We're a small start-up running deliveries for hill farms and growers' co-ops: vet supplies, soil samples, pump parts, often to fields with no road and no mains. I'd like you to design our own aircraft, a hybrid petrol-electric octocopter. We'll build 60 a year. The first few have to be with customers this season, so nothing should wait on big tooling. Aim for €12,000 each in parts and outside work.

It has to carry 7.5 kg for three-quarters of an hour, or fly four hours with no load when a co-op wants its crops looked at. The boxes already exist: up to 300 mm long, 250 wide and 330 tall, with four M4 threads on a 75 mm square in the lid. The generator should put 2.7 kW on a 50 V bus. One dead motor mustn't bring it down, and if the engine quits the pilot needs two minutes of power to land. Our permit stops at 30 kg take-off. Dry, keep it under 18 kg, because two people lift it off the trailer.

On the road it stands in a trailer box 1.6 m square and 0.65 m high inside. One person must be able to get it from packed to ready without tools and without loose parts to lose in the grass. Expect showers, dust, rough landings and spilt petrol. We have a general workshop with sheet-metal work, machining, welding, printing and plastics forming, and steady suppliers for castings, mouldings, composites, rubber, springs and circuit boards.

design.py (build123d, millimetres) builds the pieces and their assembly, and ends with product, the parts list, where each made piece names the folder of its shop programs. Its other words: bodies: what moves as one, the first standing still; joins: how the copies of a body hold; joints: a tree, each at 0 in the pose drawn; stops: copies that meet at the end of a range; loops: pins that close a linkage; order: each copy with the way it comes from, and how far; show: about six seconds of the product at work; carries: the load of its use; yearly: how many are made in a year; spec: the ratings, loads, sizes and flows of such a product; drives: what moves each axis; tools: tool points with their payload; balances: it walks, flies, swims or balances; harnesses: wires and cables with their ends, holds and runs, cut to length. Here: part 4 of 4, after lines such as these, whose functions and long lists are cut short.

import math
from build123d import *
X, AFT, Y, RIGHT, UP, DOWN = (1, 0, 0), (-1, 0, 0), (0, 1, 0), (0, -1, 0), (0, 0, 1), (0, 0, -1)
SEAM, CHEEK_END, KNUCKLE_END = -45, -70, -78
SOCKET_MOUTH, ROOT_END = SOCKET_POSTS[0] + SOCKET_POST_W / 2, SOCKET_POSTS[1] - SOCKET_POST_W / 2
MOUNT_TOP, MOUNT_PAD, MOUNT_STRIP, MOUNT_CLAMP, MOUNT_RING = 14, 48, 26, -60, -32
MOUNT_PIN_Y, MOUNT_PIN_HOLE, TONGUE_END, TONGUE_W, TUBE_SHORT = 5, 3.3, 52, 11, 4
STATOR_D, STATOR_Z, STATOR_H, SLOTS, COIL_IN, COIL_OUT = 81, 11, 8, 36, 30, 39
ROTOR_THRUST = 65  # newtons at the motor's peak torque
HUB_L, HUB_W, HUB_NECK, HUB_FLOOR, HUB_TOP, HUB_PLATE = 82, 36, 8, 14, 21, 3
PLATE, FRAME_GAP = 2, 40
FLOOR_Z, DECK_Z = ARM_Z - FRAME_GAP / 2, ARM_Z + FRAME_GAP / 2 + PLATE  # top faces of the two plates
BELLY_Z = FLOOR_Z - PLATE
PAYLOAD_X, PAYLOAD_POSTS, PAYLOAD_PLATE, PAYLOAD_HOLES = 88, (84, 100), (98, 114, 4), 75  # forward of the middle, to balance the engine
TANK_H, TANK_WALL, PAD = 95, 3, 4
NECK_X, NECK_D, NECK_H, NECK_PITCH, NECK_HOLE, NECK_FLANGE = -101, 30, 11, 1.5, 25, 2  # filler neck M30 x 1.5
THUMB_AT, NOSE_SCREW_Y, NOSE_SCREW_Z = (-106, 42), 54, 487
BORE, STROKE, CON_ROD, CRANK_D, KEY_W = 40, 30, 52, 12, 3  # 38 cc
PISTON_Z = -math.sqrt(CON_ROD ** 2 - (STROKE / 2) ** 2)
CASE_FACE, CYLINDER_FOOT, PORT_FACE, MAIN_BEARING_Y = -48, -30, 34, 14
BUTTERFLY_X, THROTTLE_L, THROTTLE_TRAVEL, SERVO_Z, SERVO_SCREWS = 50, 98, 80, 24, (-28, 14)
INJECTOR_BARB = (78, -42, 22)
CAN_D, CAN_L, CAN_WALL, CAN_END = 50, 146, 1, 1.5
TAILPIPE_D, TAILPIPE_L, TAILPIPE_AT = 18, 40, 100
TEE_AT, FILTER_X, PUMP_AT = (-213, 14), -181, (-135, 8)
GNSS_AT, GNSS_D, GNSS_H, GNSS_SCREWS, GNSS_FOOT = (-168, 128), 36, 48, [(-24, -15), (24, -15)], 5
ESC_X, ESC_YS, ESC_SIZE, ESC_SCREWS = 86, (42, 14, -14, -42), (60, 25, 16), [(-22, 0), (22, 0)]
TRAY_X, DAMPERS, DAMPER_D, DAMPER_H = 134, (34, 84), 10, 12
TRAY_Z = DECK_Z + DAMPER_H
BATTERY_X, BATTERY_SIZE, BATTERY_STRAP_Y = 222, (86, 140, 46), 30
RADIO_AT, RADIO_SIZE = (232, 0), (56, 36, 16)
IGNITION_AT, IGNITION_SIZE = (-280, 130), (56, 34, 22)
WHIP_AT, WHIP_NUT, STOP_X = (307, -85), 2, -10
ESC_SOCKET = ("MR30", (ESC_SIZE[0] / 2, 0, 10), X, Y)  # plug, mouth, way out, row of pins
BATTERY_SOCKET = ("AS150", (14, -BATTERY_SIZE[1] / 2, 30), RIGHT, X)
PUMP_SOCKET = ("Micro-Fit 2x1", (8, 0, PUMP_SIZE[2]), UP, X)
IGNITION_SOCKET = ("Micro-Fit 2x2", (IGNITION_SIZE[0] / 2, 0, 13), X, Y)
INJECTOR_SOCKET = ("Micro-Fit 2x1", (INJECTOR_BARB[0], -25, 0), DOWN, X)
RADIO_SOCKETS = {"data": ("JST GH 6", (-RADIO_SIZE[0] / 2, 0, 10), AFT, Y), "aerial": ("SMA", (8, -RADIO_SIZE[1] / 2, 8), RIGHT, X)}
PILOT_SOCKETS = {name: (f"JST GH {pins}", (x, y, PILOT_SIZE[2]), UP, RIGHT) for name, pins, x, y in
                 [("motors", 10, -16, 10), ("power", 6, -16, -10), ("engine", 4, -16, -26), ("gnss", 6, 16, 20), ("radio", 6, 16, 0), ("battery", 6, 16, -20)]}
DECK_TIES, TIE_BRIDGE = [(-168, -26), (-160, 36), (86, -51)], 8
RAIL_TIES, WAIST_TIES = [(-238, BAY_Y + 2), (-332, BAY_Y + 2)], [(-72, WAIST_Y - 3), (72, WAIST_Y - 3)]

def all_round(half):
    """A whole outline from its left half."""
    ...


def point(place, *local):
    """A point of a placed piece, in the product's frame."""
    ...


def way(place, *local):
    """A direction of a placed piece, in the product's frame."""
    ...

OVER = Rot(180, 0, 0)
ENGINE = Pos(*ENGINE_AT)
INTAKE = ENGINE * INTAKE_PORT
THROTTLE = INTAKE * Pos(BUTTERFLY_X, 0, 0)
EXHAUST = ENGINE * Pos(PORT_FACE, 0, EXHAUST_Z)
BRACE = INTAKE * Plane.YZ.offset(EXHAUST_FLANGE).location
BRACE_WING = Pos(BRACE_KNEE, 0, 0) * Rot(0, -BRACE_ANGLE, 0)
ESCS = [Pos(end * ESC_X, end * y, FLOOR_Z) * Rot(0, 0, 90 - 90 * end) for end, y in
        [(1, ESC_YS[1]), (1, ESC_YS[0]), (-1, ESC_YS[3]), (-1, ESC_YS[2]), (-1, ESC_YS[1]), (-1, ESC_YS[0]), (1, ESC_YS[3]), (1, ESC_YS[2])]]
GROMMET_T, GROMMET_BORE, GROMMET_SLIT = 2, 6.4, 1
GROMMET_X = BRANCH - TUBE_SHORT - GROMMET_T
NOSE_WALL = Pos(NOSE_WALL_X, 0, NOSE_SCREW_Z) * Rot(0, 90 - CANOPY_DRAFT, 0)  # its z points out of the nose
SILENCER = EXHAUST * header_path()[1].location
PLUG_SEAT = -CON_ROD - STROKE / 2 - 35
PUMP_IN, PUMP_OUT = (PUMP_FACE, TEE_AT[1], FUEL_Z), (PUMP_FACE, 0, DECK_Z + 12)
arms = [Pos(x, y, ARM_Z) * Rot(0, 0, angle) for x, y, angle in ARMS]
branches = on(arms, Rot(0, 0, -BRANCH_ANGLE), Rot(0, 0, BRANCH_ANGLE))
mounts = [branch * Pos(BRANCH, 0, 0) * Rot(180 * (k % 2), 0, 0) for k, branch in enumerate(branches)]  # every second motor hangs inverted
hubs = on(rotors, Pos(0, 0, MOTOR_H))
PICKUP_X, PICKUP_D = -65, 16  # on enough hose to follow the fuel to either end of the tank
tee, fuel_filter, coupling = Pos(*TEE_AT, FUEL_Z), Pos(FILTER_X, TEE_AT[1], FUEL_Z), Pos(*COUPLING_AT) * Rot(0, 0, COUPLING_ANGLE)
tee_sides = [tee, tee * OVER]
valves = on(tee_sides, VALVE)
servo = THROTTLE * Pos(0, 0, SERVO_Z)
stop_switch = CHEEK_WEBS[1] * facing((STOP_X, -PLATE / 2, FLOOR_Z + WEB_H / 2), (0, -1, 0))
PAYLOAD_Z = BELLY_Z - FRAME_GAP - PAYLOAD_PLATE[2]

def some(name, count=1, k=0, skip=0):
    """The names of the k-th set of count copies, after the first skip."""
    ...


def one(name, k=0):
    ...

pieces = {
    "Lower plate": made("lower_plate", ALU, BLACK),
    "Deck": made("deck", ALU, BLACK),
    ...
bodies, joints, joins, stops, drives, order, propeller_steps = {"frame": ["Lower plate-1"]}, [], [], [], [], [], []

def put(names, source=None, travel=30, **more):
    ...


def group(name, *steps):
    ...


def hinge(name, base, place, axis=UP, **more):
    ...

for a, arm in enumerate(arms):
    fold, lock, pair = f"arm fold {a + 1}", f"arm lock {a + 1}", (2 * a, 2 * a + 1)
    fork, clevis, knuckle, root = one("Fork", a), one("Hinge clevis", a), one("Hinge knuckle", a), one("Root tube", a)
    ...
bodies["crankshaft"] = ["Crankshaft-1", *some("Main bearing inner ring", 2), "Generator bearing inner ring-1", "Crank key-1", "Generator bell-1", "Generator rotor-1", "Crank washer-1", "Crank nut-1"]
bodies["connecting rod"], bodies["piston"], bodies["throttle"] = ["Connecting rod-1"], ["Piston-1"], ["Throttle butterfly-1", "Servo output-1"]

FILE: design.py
joints += [hinge("crankshaft", "frame", ENGINE, Y), hinge("connecting rod", "crankshaft", ENGINE * Pos(STROKE / 2, 0, 0), Y),
           {**hinge("piston", "frame", ENGINE * Pos(0, 0, PISTON_Z)), "type": "slide"}, hinge("throttle", "frame", THROTTLE, range=[0, THROTTLE_TRAVEL])]
# The generator drives the crankshaft only to start the engine; after that the piston drives both
drives += [{"joint": "crankshaft", "by": ["Generator stator-1", "Generator rotor-1"], "rated": 2.85, "peak": 4, "speed": 60000},
           {"joint": "throttle", "by": ["Servo case-1", "Servo output-1"], "rated": 0.2, "peak": 0.5, "speed": 600}]

TANKS = ["Left fuel tank-1", "Right fuel tank-1"]
HOSES = {"Left pickup hose-1": ("Tank elbow-1", "Fuel pickup-1"), "Right pickup hose-1": ("Tank elbow-2", "Fuel pickup-2"),
         "Left fuel hose-1": ("Tank elbow-1", "Non-return valve-1"), "Right fuel hose-1": ("Tank elbow-2", "Non-return valve-2"),
         "Tee hose-1": ("Non-return valve-1", "Fuel tee-1"), "Tee hose-2": ("Non-return valve-2", "Fuel tee-1"),
         "Filter hose-1": ("Fuel tee-1", "Fuel filter-1"), "Filter hose-2": ("Fuel filter-1", "Fuel pump-1"), "Pressure hose-1": ("Fuel pump-1", "Regulator elbow-1"),
         "Regulator hose-1": ("Fuel regulator-1", "Hose coupling-1"), "Injector hose-1": ("Hose coupling-1", "Throttle body-1")}
WELDS = [("Exhaust flange-1", "Exhaust header-1"), ("Exhaust header-1", "Silencer floor-1"), ("Silencer floor-1", "Silencer can-1"),  # TIG
         ("Silencer end-1", "Silencer can-1"), ("Tailpipe-1", "Silencer can-1"), ("Silencer stay-1", "Silencer can-1"), ("Silencer bracket-1", "Silencer can-1")]
joins += [[hose_name, nipple, "press"] for hose_name, nipples in HOSES.items() for nipple in nipples]  # stretched over barbs
joins += [[clamp, list(HOSES)[8 + k // 2], "crimp"] for k, clamp in enumerate(some("Hose clamp", 6))] + [["Air filter clamp-1", "Air filter-1", "crimp"]]
joins += [[clip, list(HOSES)[2 + k // 2], "clamp"] for k, clip in enumerate(some("Hose clip", 12))] + [[clip, "Pressure hose-1", "clamp"] for clip in some("P-clip", 2)]
joins += [[*pair, "weld"] for pair in WELDS]
joins += [[clinch, sheet, "press"] for clinch, sheet in zip(some("Clinch nut", 10), ["Lower plate-1"] * 6 + ["Deck-1"] * 2 + ["Nose bracket-1"] * 2)]
joins += [[standoff, "Deck-1", "press"] for standoff in some("Board standoff", 16)]
joins += [[captive, "Payload plate-1", "press"] for captive in some("Box screw", 4)]
joins += [["Generator stator-1", "Generator carrier-1", "glue"], ["Generator rotor-1", "Generator bell-1", "glue"], ["Air filter-1", "Throttle body-1", "press"],
          ["Generator bearing outer ring-1", "Generator carrier-1", "glue"],  # retaining compound
          ["Regulator clamp-1", "Fuel regulator-1", "clamp"], ["GNSS antenna-1", "Antenna base-1", "glue"], ["Stop button-1", "Stop switch-1", "press"],
          *[[copy, "Deck-1", "glue"] for copy in ("Battery pad-1", "Heat spreader-1", "Deck grommet-1", "Edge strip-1", "Splash wall-1", *some("Tank edging", 4))],
          ["Thermal pad-1", "Heat spreader-1", "glue"]]  # the pad sticks by its own tack and the board squeezes it
for k in range(2):
    joins += [[one("Cage web", k), "Engine plate-1", "glue"], [one("Tank pad", k), one("Tank cradle", k), "glue"], [one("Tank grommet", k), TANKS[k], "press"],
              [one("Tank elbow", k), one("Tank grommet", k), "press"], [one("Filler neck", k), TANKS[k], "weld"], *[[bumper, one("Waist web", k), "glue"] for bumper in some("Tank bumper", 2, k)],
              [one("Tank strap", k), TANKS[k], "tie"], [one("Cap tether", k), one("Tank strap", k), "glue"], [one("Battery strap", k), "Battery-1", "tie"]]  # the straps close by hook and loop
    order.append(group(f"tank {k + 1}", put(TANKS[k]), put(one("Filler neck", k), UP), put(one("Tank grommet", k), UP), put(one("Tank elbow", k), UP),
                       put(one("Fuel pickup", k), path=[[NECK_X - PICKUP_X - 1.5, 0, 0], [0, 0, 130]]), put(list(HOSES)[k], in_place="threaded"),
                       put(one("Cap O-ring", k), UP), put(one("Tank cap", k), UP), put(one("Cap vent", k), UP)))

intake_way, fork_way, can_way, stop_way = way(INTAKE, *X), way(BRACE, *AFT), way(SILENCER, *UP), way(stop_switch, *UP)
order += [
    group("exhaust", put("Exhaust header-1"), put("Exhaust flange-1", AFT, 10), put("Silencer floor-1", can_way), put("Silencer can-1", can_way),
          put("Silencer end-1", can_way), put("Tailpipe-1", way(SILENCER, *X)), put("Silencer stay-1", (1, 1, 0)),
          put("Silencer bracket-1", way(BRACE * BRACE_WING, *AFT))),
    group("air filter", put(["Air filter-1", "Air filter cap-1"]), put("Air filter clamp-1", way(INTAKE, *AFT), 10)),  # crimped once it is on the throttle body
    group("intake", put(["Throttle body-1", "Throttle butterfly-1"]), put(["Servo case-1", "Servo output-1"], UP), put(some("Servo screw", 2), UP),
          put("Servo shield-1", way(INTAKE, *Y)), put(some("Shield screw", 2), way(INTAKE, *Y))),
    group("generator carrier", put("Generator carrier-1"), put(["Generator bearing outer ring-1", "Generator bearing inner ring-1"], RIGHT)),
    group("generator bell", put("Generator bell-1"), put("Generator rotor-1", Y)),
    group("engine plate", put("Engine plate-1"), put(some("Cage web", 2), DOWN)),
    group("power unit", put(["Crankcase-1", "Engine cylinder-1", "Spark plug-1", "Crankshaft-1", "Connecting rod-1", "Piston-1",
                             *some("Main bearing outer ring", 2), *some("Main bearing inner ring", 2), *some("Crank seal", 2)]),
          put("@generator carrier", RIGHT, 70), put(some("Carrier screw", 4), RIGHT), put("Crank key-1", X, 10), put("Generator stator-1", RIGHT, 70), put("@generator bell", RIGHT, 70),
          put("Crank washer-1", RIGHT), put("Crank nut-1", RIGHT), put("Cooling shroud-1", Y, 60), put("Sheet screw-1", X), put("Sheet screw-2", AFT),
          put("Exhaust gasket-1", X), put("@exhaust", path=[[4, 0, 0], [0, -150, 0]]), put(some("Port screw", 2), X, 14),
          put("Intake gasket-1", fork_way), put("@intake", fork_way, 60), put(some("Bracket screw", 2), intake_way, 16), put("@air filter", intake_way),
          put(some("P-clip", 2), UP), put(some("Clip screw", 2), UP), put("@engine plate", UP), put(some("Engine washer", 4), UP), put(some("Engine screw", 3), UP),
          put("Engine washer-5", DOWN, 10), put("Stay screw-1", DOWN, 18), put("Stay nut-1", UP)),
    group("regulator", put("Regulator clamp-1"), put(["Fuel regulator-1", "Regulator elbow-1"], DOWN, 50), put("Pinch screw-1", RIGHT)),
    group("stop switch", put("Cheek web-2"), put("Stop switch-1", way(stop_switch, *DOWN)), put("Stop switch nut-1", stop_way), put("Stop button-1", stop_way)),
    group("deck", put("Deck-1"), put(some("Board standoff", 16) + some("Clinch nut", 2, 3), DOWN), put("Deck grommet-1", UP), put("Edge strip-1", AFT, 10),
          put(some("Tank edging", 2), X, 10), put(some("Tank edging", 2, 1), AFT, 10),
          put(some("Engine isolator", 4) + some("Tray damper", 4) + some("Canopy post", 2) + ["Fuel pump-1", "Heat spreader-1", "Battery pad-1"], UP), put("Thermal pad-1", UP),
          put(some("Isolator screw", 4) + some("Tray screw", 4) + some("Post screw", 2, 3) + some("Unit screw", 2, 10), DOWN), put("Splash wall-1", UP, 95)),
    group("rectifier", put("Rectifier board-1")),  # its leads are soldered on the bench
    group("autopilot", put("Avionics tray-1"), put("Flight controller-1", UP), put(some("Tray screw", 2, 4), DOWN)),
    group("nose bracket", put("Nose bracket-1"), put(some("Clinch nut", 2, 4), way(NOSE_WALL, *DOWN))),
    group("payload plate", put("Payload plate-1"), put(some("Box screw", 4), UP)),
    put("Lower plate-1"), put(some("Clinch nut", 6), UP), put(some("Frame post", 10) + some("Speed controller", 8) + ["Radio-1", "Antenna socket-1"], UP),
    put(some("Belly screw", 6, skip=16) + some("Unit screw", 18), DOWN), put(some("Frame post", 4, skip=10) + some("Tank cradle", 2) + ["Ignition module-1", "Heat shield-1", "Antenna nut-1"], DOWN),
    put(some("Hanger screw", 4) + some("Unit screw", 2, 9) + some("Tank pad", 2), UP), put(some("Post screw", 4) + some("Sheet screw", 2, 1), DOWN),
    put("@regulator", UP, 60), put(some("Collar screw", 2), DOWN),
    *[step for a in (3, 2, 1, 0) for step in (put(f"@arm {a + 1}", UP, 45), put(some("Belly screw", 4, a), DOWN))],
    *[put(one("Tube grommet", k), way(branch, *X), 6) for k, branch in enumerate(branches)],
    put(some("Waist web", 2) + ["Cheek web-1", "Nose web-1"], UP, 45), put(some("Web screw", 8), DOWN), put(some("Tank bumper", 2), Y), put(some("Tank bumper", 2, 1), RIGHT), put("@stop switch", UP, 45),
    put("@deck", UP, 60), put(some("Deck screw", 24) + some("Web screw", 8, 1), UP), put("@nose bracket", UP), put(some("Post screw", 2, 2), UP),
    put("@power unit", path=[[0, 0, 2], [-260, 0, 0]]), put(some("Isolator screw", 4, 1), UP),
    put("@rectifier", UP), put(["Distribution board-1", "Engine controller board-1", "Battery board-1"], UP), put(some("Board screw", 16), UP),
    put("@autopilot", UP), put(some("Tray screw", 4, 1), UP), put("Antenna base-1", UP), put(some("Antenna screw", 2), UP), put("GNSS antenna-1", UP),
    put("Belly cover-1", DOWN), put(some("Cradle screw", 4), DOWN), put("@payload plate", DOWN), put("Whip antenna-1", DOWN), put(some("Payload screw", 4), DOWN),
    put("@tank 1", UP, 110), put("@tank 2", UP, 110), put(some("Tank strap", 2), in_place="wound"), put(some("Cap tether", 2), in_place="wound"),
    put("Filter hose-2", AFT, 10), put("Fuel filter-1", AFT, 10), put("Filter hose-1", AFT, 10), put("Fuel tee-1", AFT, 10),
    *[step for k, side in enumerate(tee_sides) for step in (put(one("Tee hose", k), way(side, *Y), 10), put(one("Non-return valve", k), way(valves[k], *X), 10))],
    put(["Left fuel hose-1", "Right fuel hose-1", "Pressure hose-1"], in_place="threaded"), put("Regulator hose-1", AFT, 10),
    put("Hose coupling-1", way(coupling, *AFT), 10), put("Injector hose-1", in_place="threaded"),
    put(some("Hose clamp", 6) + some("Hose clip", 12), in_place="threaded"),  # slid on beforehand and closed now
    put("Battery-1", UP), put(some("Battery strap", 2), in_place="wound"),
    put("Canopy-1", UP, 100), put(some("Thumb screw", 2), UP), put(some("Nose screw", 2), way(NOSE_WALL, *UP)),
    *propeller_steps,
]

# Supply rails
#   VBUS 50 V 54 A   generator > rectifier board > 80 A of fuses > distribution board; over 54 V the engine controller cuts spark and fuel by wire
#   VBAT 44.4 V      battery > battery board: main switch and ideal diode on to VBUS, 53 A for three minutes with the engine out; it is charged through 7 ohms, 1.1 A at most
#   +12V 2 A         converter on the distribution board, 2 A fuse at its input: engine controller, crank sensor and the servo's own converter; as RUN, pump, injector and ignition
#   +5V 1.5 A        converter on the distribution board, 2 A fuse at its input: flight controller, radio, GNSS antenna; a second one on the battery board stands by
# Loads, their drivers and cables
#   rotors 1-8       speed controllers behind a 20 A fuse each, 6 A in hover and 19 A peak: Controller supply, Controller signal, Arm lead and Motor lead 1-8
#   generator        bridge on the rectifier board, 44 A a phase: Generator leads, Rectifier leads, Bus link, Hall sensors in the Engine loom; it starts the engine on word from the Starter link
#   battery          Battery lead, Battery link; its current and voltage reach the flight controller by the Standby supply
#   pump, injector, ignition, servo, crank sensor, head thermistor    engine controller: Engine loom, Ignition lead
#   radio, GNSS      flight controller: Radio link, Aerial lead, GNSS lead
#   stop switch      Stop leads: it is also the main switch. Both poles are closed to run: one holds the battery's switch on, the other carries RUN.
#                    Pressed, it takes both sources from the rotors without software; one broken wire takes only one


def plug(copy, place, mouth):
    kind, at, out, row = mouth
    return {"on": copy, "by": kind, "at": point(place, *at), "out": way(place, *out), "row": way(place, *row)}


def lead(copy, place, at, out, row=Y, **more):
    return {"on": copy, "by": "lead", "at": point(place, *at), "out": way(place, *out), "row": way(place, *row), **more}


def header(name, number):
    return {"board": f"{name} board-1", "ref": f"J{number}"}


def generator_plug(side, mate):
    """One half of the pair at which the power unit comes off."""
    return {"by": "Powerpole 3", "at": [-128, DECK_TIES[0][1], 500], "out": [0.8 * side, 0, 0.6 * side], "row": list(Y), "mates": f"{mate}.plug", "after": "Board screw-1"}


def link(name, a, b, length, through, wires, after, cover=None, holds=None):
    """A harness of one run; wires are (net, pin at a, pin at b, size and colour, amps)."""
    run = ["a", length, *through, "b"]
    return {"name": name, "after": after, "ends": {"a": a, "b": b}, "holds": holds or {}, "runs": [{"via": run, "cover": cover} if cover else run],
            "wires": [[net, f"a.{p}", f"b.{q}", size, amps] for net, p, q, size, amps in wires]}


def signals(nets, amps=0.01):
    """Pin to like pin in thin wire; - is a pin left empty."""
    colours = {"GND": "black", "+5V": "red", "+12V": "yellow"}
    size = "AWG26 PTFE" if amps <= 1 else "AWG22 PTFE"
    return [(net, k + 1, k + 1, f"{size} {colours.get(net, 'white')}", amps if net in colours else 0.01) for k, net in enumerate(nets.split()) if net != "-"]


def bus_pair(size, amps, plus=1, net="VBUS"):
    return [(net, plus, plus, f"{size} silicone red", amps), ("GND", 3 - plus, 3 - plus, f"{size} silicone black", amps)]


ARM_LEADS = all_round([(160, 6, 440, 826), (150, 16, 462, 808), (-160, 34, 458, 836), (-164, 16, 442, 856)])  # where the fold's slack lies, and length


def motor_plug(k, side, mate):
    """One half of the pair under the mount's tongue, at which a motor comes off."""
    return {"by": "MR30", "at": point(mounts[k], 27, 0, -4), "out": way(mounts[k], side, 0, -0.2 * side), "row": way(mounts[k], *Y), "mates": f"{mate} {k + 1}.plug", "body": f"arm fold {k // 2 + 1}"}


def phases(k, a, b):
    return [[f"M{k + 1}{phase}", f"{a}.{n + 1}", f"{b}.{n + 1}", "AWG16 silicone black", 11] for n, phase in enumerate("UVW")]


def motor_lead(k):
    """From the stator over the mount's tongue and back under it."""
    mount = mounts[k]
    return {"name": f"Motor lead {k + 1}", "after": one("Tube grommet", k),
            "ends": {"motor": lead(one("Motor stator", k), mount, (COIL_IN, 0, MOUNT_TOP + 4.2), X), "plug": motor_plug(k, 1, "Arm lead")},
            "holds": {"tongue": {"tie": one("Motor mount", k), "at": point(mount, TONGUE_END - 4, 0, MOUNT_TOP + 3.8), "along": way(mount, *X)}},
            "runs": [["motor", 18, "tongue"], {"via": ["tongue", 72, point(mount, 70, 0, 4), point(mount, 54, 0, -11), "plug"], "cover": "braid"}],
            "wires": phases(k, "motor", "plug")}


def arm_lead(k):
    """Drawn by a cord through branch tube, fork, fold and root tube; its inner plug and the grommet go on afterwards."""
    inside = [point(branches[k], x, 0, 0) for x in (300, 160, 20)] + [point(arms[k // 2], x, 5 if k % 2 else -5, 0) for x in (-20, SEAM, -100, -160, -220, ROOT_END)]
    grommet = one("Tube grommet", k)
    return {"name": f"Arm lead {k + 1}", "after": f"@arm {k // 2 + 1}",
            "ends": {"plug": {**motor_plug(k, -1, "Motor lead"), "after": grommet},
                     "esc": {**plug(one("Speed controller", k), ESCS[k], ESC_SOCKET), "keyed": "length and label", "fitted_in_place": True}},
            "holds": {"mouth": {"by": grommet, "at": point(branches[k], GROMMET_X + GROMMET_T / 2, 0, 0), "along": way(branches[k], *AFT), "after": grommet}},
            "runs": [["plug", 22, "mouth"], {"via": ["mouth", ARM_LEADS[k][3], *inside, list(ARM_LEADS[k][:3]), "esc"], "cover": "braid"}],
            "wires": phases(k, "plug", "esc")}


def controller_leads(k):
    """Both are plugged in with the distribution board held above the deck."""
    copy, esc, end = one("Speed controller", k), ESCS[k], math.copysign(1, ESCS[k].position.X)
    supply, signal = (lead(copy, esc, (-ESC_SIZE[0] / 2, end * y, 7), AFT, (0, end, 0)) for y in (4, -7))
    sockets = [{**header("Distribution", 2 * k + n), "keyed": "length and label"} for n in (1, 2)]
    return [link(f"Controller supply {k + 1}", supply, sockets[0], 65, [], bus_pair("AWG16", 9, 2, f"ESC{k + 1}"), "@deck"),
            link(f"Controller signal {k + 1}", signal, sockets[1], 78, [], signals(f"PWM{k + 1} GND"), "@deck", "twisted")]


PILOT, RADIO, IGNITION = Pos(TRAY_X, 0, TRAY_Z + PLATE), Pos(*RADIO_AT, FLOOR_Z), Pos(*IGNITION_AT, BELLY_Z) * OVER
pilot = {name: {**plug("Flight controller-1", PILOT, mouth), "keyed": "length and label"} for name, mouth in PILOT_SOCKETS.items()}
LOOM = [("PUMP", 1, "pump.2", 0.5), ("RUN", 9, "pump.1", 0.5), ("INJECTOR", 2, "injector.2", 0.5), ("RUN", 10, "injector.1", 0.5),
        ("SPARK", 3, "ignition.3", 0.01), ("RUN", 11, "ignition.1", 0.5), ("GND", 4, "ignition.2", 0.5),
        ("SERVO", 5, "servo.1", 0.01), ("+5V", 6, "servo.2", 0.4), ("GND", 13, "servo.3", 0.4),
        ("CRANK", 7, "crank.1", 0.01), ("+12V", 14, "crank.2", 0.01), ("GND", 15, "crank.3", 0.01), ("HEAD", 8, "head.1", 0.01), ("GND", 16, "head.2", 0.01)]
harnesses = [
    *[arm_lead(k) for k in (0, 1, 3, 2, 4, 5, 7, 6)],  # in each arm the longer lead goes in first
    *[motor_lead(k) for k in range(8)],
    *[harness for k in range(8) for harness in controller_leads(k)],
    {"name": "Generator leads", "after": "Isolator screw-5",
     "ends": {"stator": lead("Generator stator-1", ENGINE, (COIL_IN + 3, CASE_FACE - 6, 0), (0.94, 0.34, 0), UP), "plug": generator_plug(-1, "Rectifier leads")},
     "holds": {"deck": {"tie": "Deck-1", "at": [*DECK_TIES[0], DECK_Z + 7], "along": list(X)}},
     "runs": [{"via": ["stator", 98, [-205, -26, 466], "deck", 31, "plug"], "cover": "braid"}],
     "wires": [[f"GEN_{phase}", f"stator.{n + 1}", f"plug.{n + 1}", "AWG10 silicone black", 44] for n, phase in enumerate("UVW")]},
    {"name": "Rectifier leads", "after": "Rectifier board-1",
     "ends": {"plug": generator_plug(1, "Generator leads"), **{phase: header("Rectifier", n + 1) for n, phase in enumerate("UVW")}},
     "runs": [["plug", 58, [-96, -32, 514], "U"], ["plug", 78, [-94, -18, 524], "V"], ["plug", 104, [-94, 0, 533], "W"]],
     "wires": [[f"GEN_{phase}", f"plug.{n + 1}", f"{phase}.1", "AWG10 silicone black", 44] for n, phase in enumerate("UVW")]},
    link("Bus link", header("Rectifier", 4), header("Distribution", 17), 86, [[-23, 0, 510]], bus_pair("AWG8", 54, net="VBUS>VGEN"), "Board screw-1"),
    link("Battery link", header("Distribution", 18), header("Battery", 2), 112, [[22, -50, 510], "deck", 125, [116, -58, 490], [134, -80, 514]], bus_pair("AWG8", 53), "Board screw-1", "braid",
         {"deck": {"tie": "Deck-1", "at": [*DECK_TIES[2], DECK_Z + 7.5], "along": list(X)}}),
    link("Battery lead", header("Battery", 1), plug("Battery-1", Pos(BATTERY_X, 0, DECK_Z + PAD), BATTERY_SOCKET), 90, [[224, -122, 510], [200, -112, 518]], bus_pair("AWG8", 53, net="VBAT"), "Battery-1"),
    link("Standby supply", header("Battery", 3), pilot["battery"], 148, [[146, -112, 516], [154, -50, 526]], signals("+5V +5V CURRENT VOLTAGE GND GND", 0.75), "Tray screw-5"),
    link("Motor signals", header("Distribution", 19), pilot["motors"], 105, [[85, 9, 522]], signals("- " + " ".join(f"PWM{k + 1}" for k in range(8)) + " GND"), "Tray screw-5"),
    link("Autopilot supply", header("Distribution", 20), pilot["power"], 105, [[85, -11, 522]], signals("+5V +5V - VSENSE GND GND", 0.75), "Tray screw-5"),
    link("Engine supply", header("Distribution", 21), header("Engine controller", 1), 55, [[48, -2, 506]], signals("- GND VSENSE +12V", 2), "Board screw-1"),
    link("Starter link", header("Engine controller", 2), header("Rectifier", 5), 135, [[45, 24, 500], [-32, 42, 500]], signals("- START_CMD START_ACK GND"), "Board screw-1", "twisted"),
    link("Engine data", header("Engine controller", 3), pilot["engine"], 65, [[102, -27, 520]], signals("- ECU_RX ECU_TX GND"), "Tray screw-5", "twisted"),
    link("Radio link", {**pilot["radio"], "after": "Tray screw-5"}, plug("Radio-1", RADIO, RADIO_SOCKETS["data"]), 115, [[166, 0, 510], [166, 0, 471]],
         signals("+5V RADIO_RX RADIO_TX - - GND", 0.8), "@stop switch", "twisted"),
    link("GNSS lead", lead("GNSS antenna-1", Pos(*GNSS_AT, DECK_Z + GNSS_FOOT), (0, -GNSS_D / 2, 9), RIGHT, X), pilot["gnss"], 130,
         [[-163, 76, 477], [-130, 60, 476], "aft", 146, [0, 60, 476], "fore", 135, [112, 58, 486], [145, 38, 522]], signals("+5V GNSS_RX GNSS_TX SCL SDA GND", 0.1), "GNSS antenna-1", "braid",
         {name: {"tie": "Deck-1", "at": [*at, DECK_Z + 2], "along": list(X)} for name, at in zip(("aft", "fore"), WAIST_TIES)}),
    {"name": "Stop leads", "after": "Tray screw-5",
     "ends": {"switch": lead("Stop switch-1", stop_switch, (0, 0, -18), DOWN), "battery": {**header("Battery", 4), "keyed": "length and label"},
              "engine": {**header("Engine controller", 4), "keyed": "length and label"}},
     "holds": {"part": {"at": [166, -24, 495], "along": list(UP)}},
     "runs": [["switch", 145, [222, -42, 454], [180, -25, 456], [166, -24, 472], "part"], ["part", 145, [166, -50, 514], [168, -112, 516], "battery"],
              ["part", 120, [150, -42, 516], [100, -39, 514], "engine"]],
     "wires": [[net, f"switch.{n + 1}", to, f"AWG22 PTFE {colour}", amps] for n, (net, to, colour, amps) in
               enumerate([("LOOP", "battery.1", "white", 0.01), ("ENABLE", "battery.2", "white", 0.01), ("+12V", "engine.1", "yellow", 1.5), ("RUN", "engine.2", "yellow", 1.5)])]},
    {"name": "Aerial lead", "after": "@stop switch",
     "ends": {"radio": plug("Radio-1", RADIO, RADIO_SOCKETS["aerial"]), "socket": lead("Antenna socket-1", Pos(*WHIP_AT, FLOOR_Z), (-3, 4, 5), (-0.6, 0.8, 0), UP)},
     "runs": [["radio", 95, [256, -56, 437], [288, -63, 435], "socket"]], "cables": [{"kind": "RG178 coax", "d": 1.8, "from": "radio", "to": "socket"}]},
    {"name": "Ignition lead", "after": "Isolator screw-5",
     "ends": {"module": lead("Ignition module-1", IGNITION, (-4, 0, IGNITION_SIZE[2]), UP), "cap": lead("Spark plug-1", ENGINE, (0, 26, PLUG_SEAT - 34), Y, X)},
     "runs": [["module", 165, [-284, 108, 330], "cap"]], "cables": [{"kind": "screened ignition coax 20 kV", "d": 6, "from": "module", "to": "cap"}]},
    {"name": "Engine loom", "after": "Board screw-1",
     "ends": {"ecu": header("Engine controller", 5), "pump": plug("Fuel pump-1", Pos(*PUMP_AT, DECK_Z), PUMP_SOCKET), "ignition": plug("Ignition module-1", IGNITION, IGNITION_SOCKET),
              "injector": plug("Throttle body-1", INTAKE, INJECTOR_SOCKET), "servo": lead("Servo case-1", servo, (0, SERVO_SCREWS[0] + 3.5, 24), RIGHT, X),
              "crank": lead("Crankcase-1", ENGINE, (47, 40, 0), X), "head": lead("Engine cylinder-1", ENGINE, (-BORE / 2 - 4, 0, PLUG_SEAT + 5.8), AFT),
              "hall": lead("Generator stator-1", ENGINE * Rot(0, -30, 0), (COIL_IN + 3, CASE_FACE - 7, 0), (0.94, 0.34, 0), UP), "bridge": header("Rectifier", 6)},
     "holds": {"post": {"by": "tape", "on": "Canopy post-1", "at": [THUMB_AT[0], THUMB_AT[1] - 7.5, 516], "along": list(AFT)}, "deck": {"tie": "Deck-1", "at": [*DECK_TIES[1], DECK_Z + 3.3], "along": list(AFT)},
               **{name: {"tie": "Lower plate-1", "at": [*at, BELLY_Z - 2.6], "along": list(AFT)} for name, at in zip(("rail", "tail"), RAIL_TIES)},
               "y1": {"at": [-75, 35, 516], "along": list(AFT)}, "y2": {"at": [-205, 42, 455], "along": [-0.4, 0.3, -0.87]}, "y3": {"at": [-210, 80, 422], "along": list(Y)},
               "y4": {"at": [-358, 62, 408], "along": [-0.3, -0.9, -0.3]}},
     "runs": [{"via": via, "cover": "braid"} for via in (
         ["ecu", 175, [55, 35, 518], "y1", 32, "post", 75, "deck", 55, "y2", 60, "y3", 42, "rail", 95, "tail", 65, "y4"], ["y1", 85, [-112, 16, 546], "pump"], ["y2", 41, "crank"],
         ["y1", 70, [-62, 40, 506], "bridge"], ["y2", 135, [-214, 26, 442], [-224, -10, 462], "hall"],
         ["y3", 80, [-216, 120, 415], "ignition"], ["y4", 60, "servo"], ["y4", 95, [-392, 36, 366], "injector"], ["y4", 110, [-345, 34, 360], "head"])],
     "wires": [[net, f"ecu.{pin}", to, "AWG22 PTFE " + {"GND": "black", "+5V": "red", "+12V": "yellow", "RUN": "yellow"}.get(net, "white"), amps] for net, pin, to, amps in LOOM]
     + [[net, f"bridge.{pin}", f"hall.{pin}", size, amps] for net, pin, _, size, amps in signals("VDD HALL_U HALL_V HALL_W GND")]},
]


def running(turns, throttle):
    """All rotors after so many turns, neighbours in opposite senses, and the engine with them."""
    return {**{f"rotor {k + 1}": 360 * turns * (1 if k % 2 else -1) for k in range(8)}, "crankshaft": 720 * turns, "throttle": throttle}


product = {
    "name": "Hybrid petrol-electric octocopter drone",
    "yearly": 60,
    "pieces": pieces,
    "bodies": bodies,
    "joins": joins,
    "joints": joints,
    "stops": stops,
    "loops": [{"between": ["connecting rod", "piston"], "at": point(ENGINE, 0, 0, PISTON_Z), "axis": list(Y)}],
    "drives": drives,
    "tools": [{"on": "Payload plate-1", "at": [PAYLOAD_X, 0, PAYLOAD_Z], "payload_kg": 7.5}],
    "carries": [{"on": ["Payload plate-1"], "newtons": 74}],
    "balances": True,
    "harnesses": harnesses,
    "order": order,
    "show": [{"move": running(1, 30), "seconds": 1.5}, {"move": running(5, THROTTLE_TRAVEL), "seconds": 3, "steady": True}, {"move": running(6, 0), "seconds": 1.5}],
    "spec": {"grams": 15500,
             "volts": 50, "watts": 2700, "use": "aircraft, outdoor", "rpm": 2400,  # the generator's output; hover at 26 kg takes 2,330 W at this rotor speed
             "loads": [{"on": one("Propeller hub", k), "newtons": ROTOR_THRUST, "way": list(UP), "at": point(hubs[k], 0, 0, HUB_FLOOR)} for k in (0, 1)],
             "flows": [{"of": "petrol", "bar": 3, "in": point(Pos(*PUMP_OUT), -3, 0, 0), "out": point(INTAKE * Pos(*INJECTOR_BARB), 3, 0, 0), "bore": 1.5},
                       {"of": "exhaust gas", "bar": 0.1, "in": point(EXHAUST, 6, 0, 0), "out": point(SILENCER, CAN_D, 0, TAILPIPE_AT), "bore": 14}]},
}
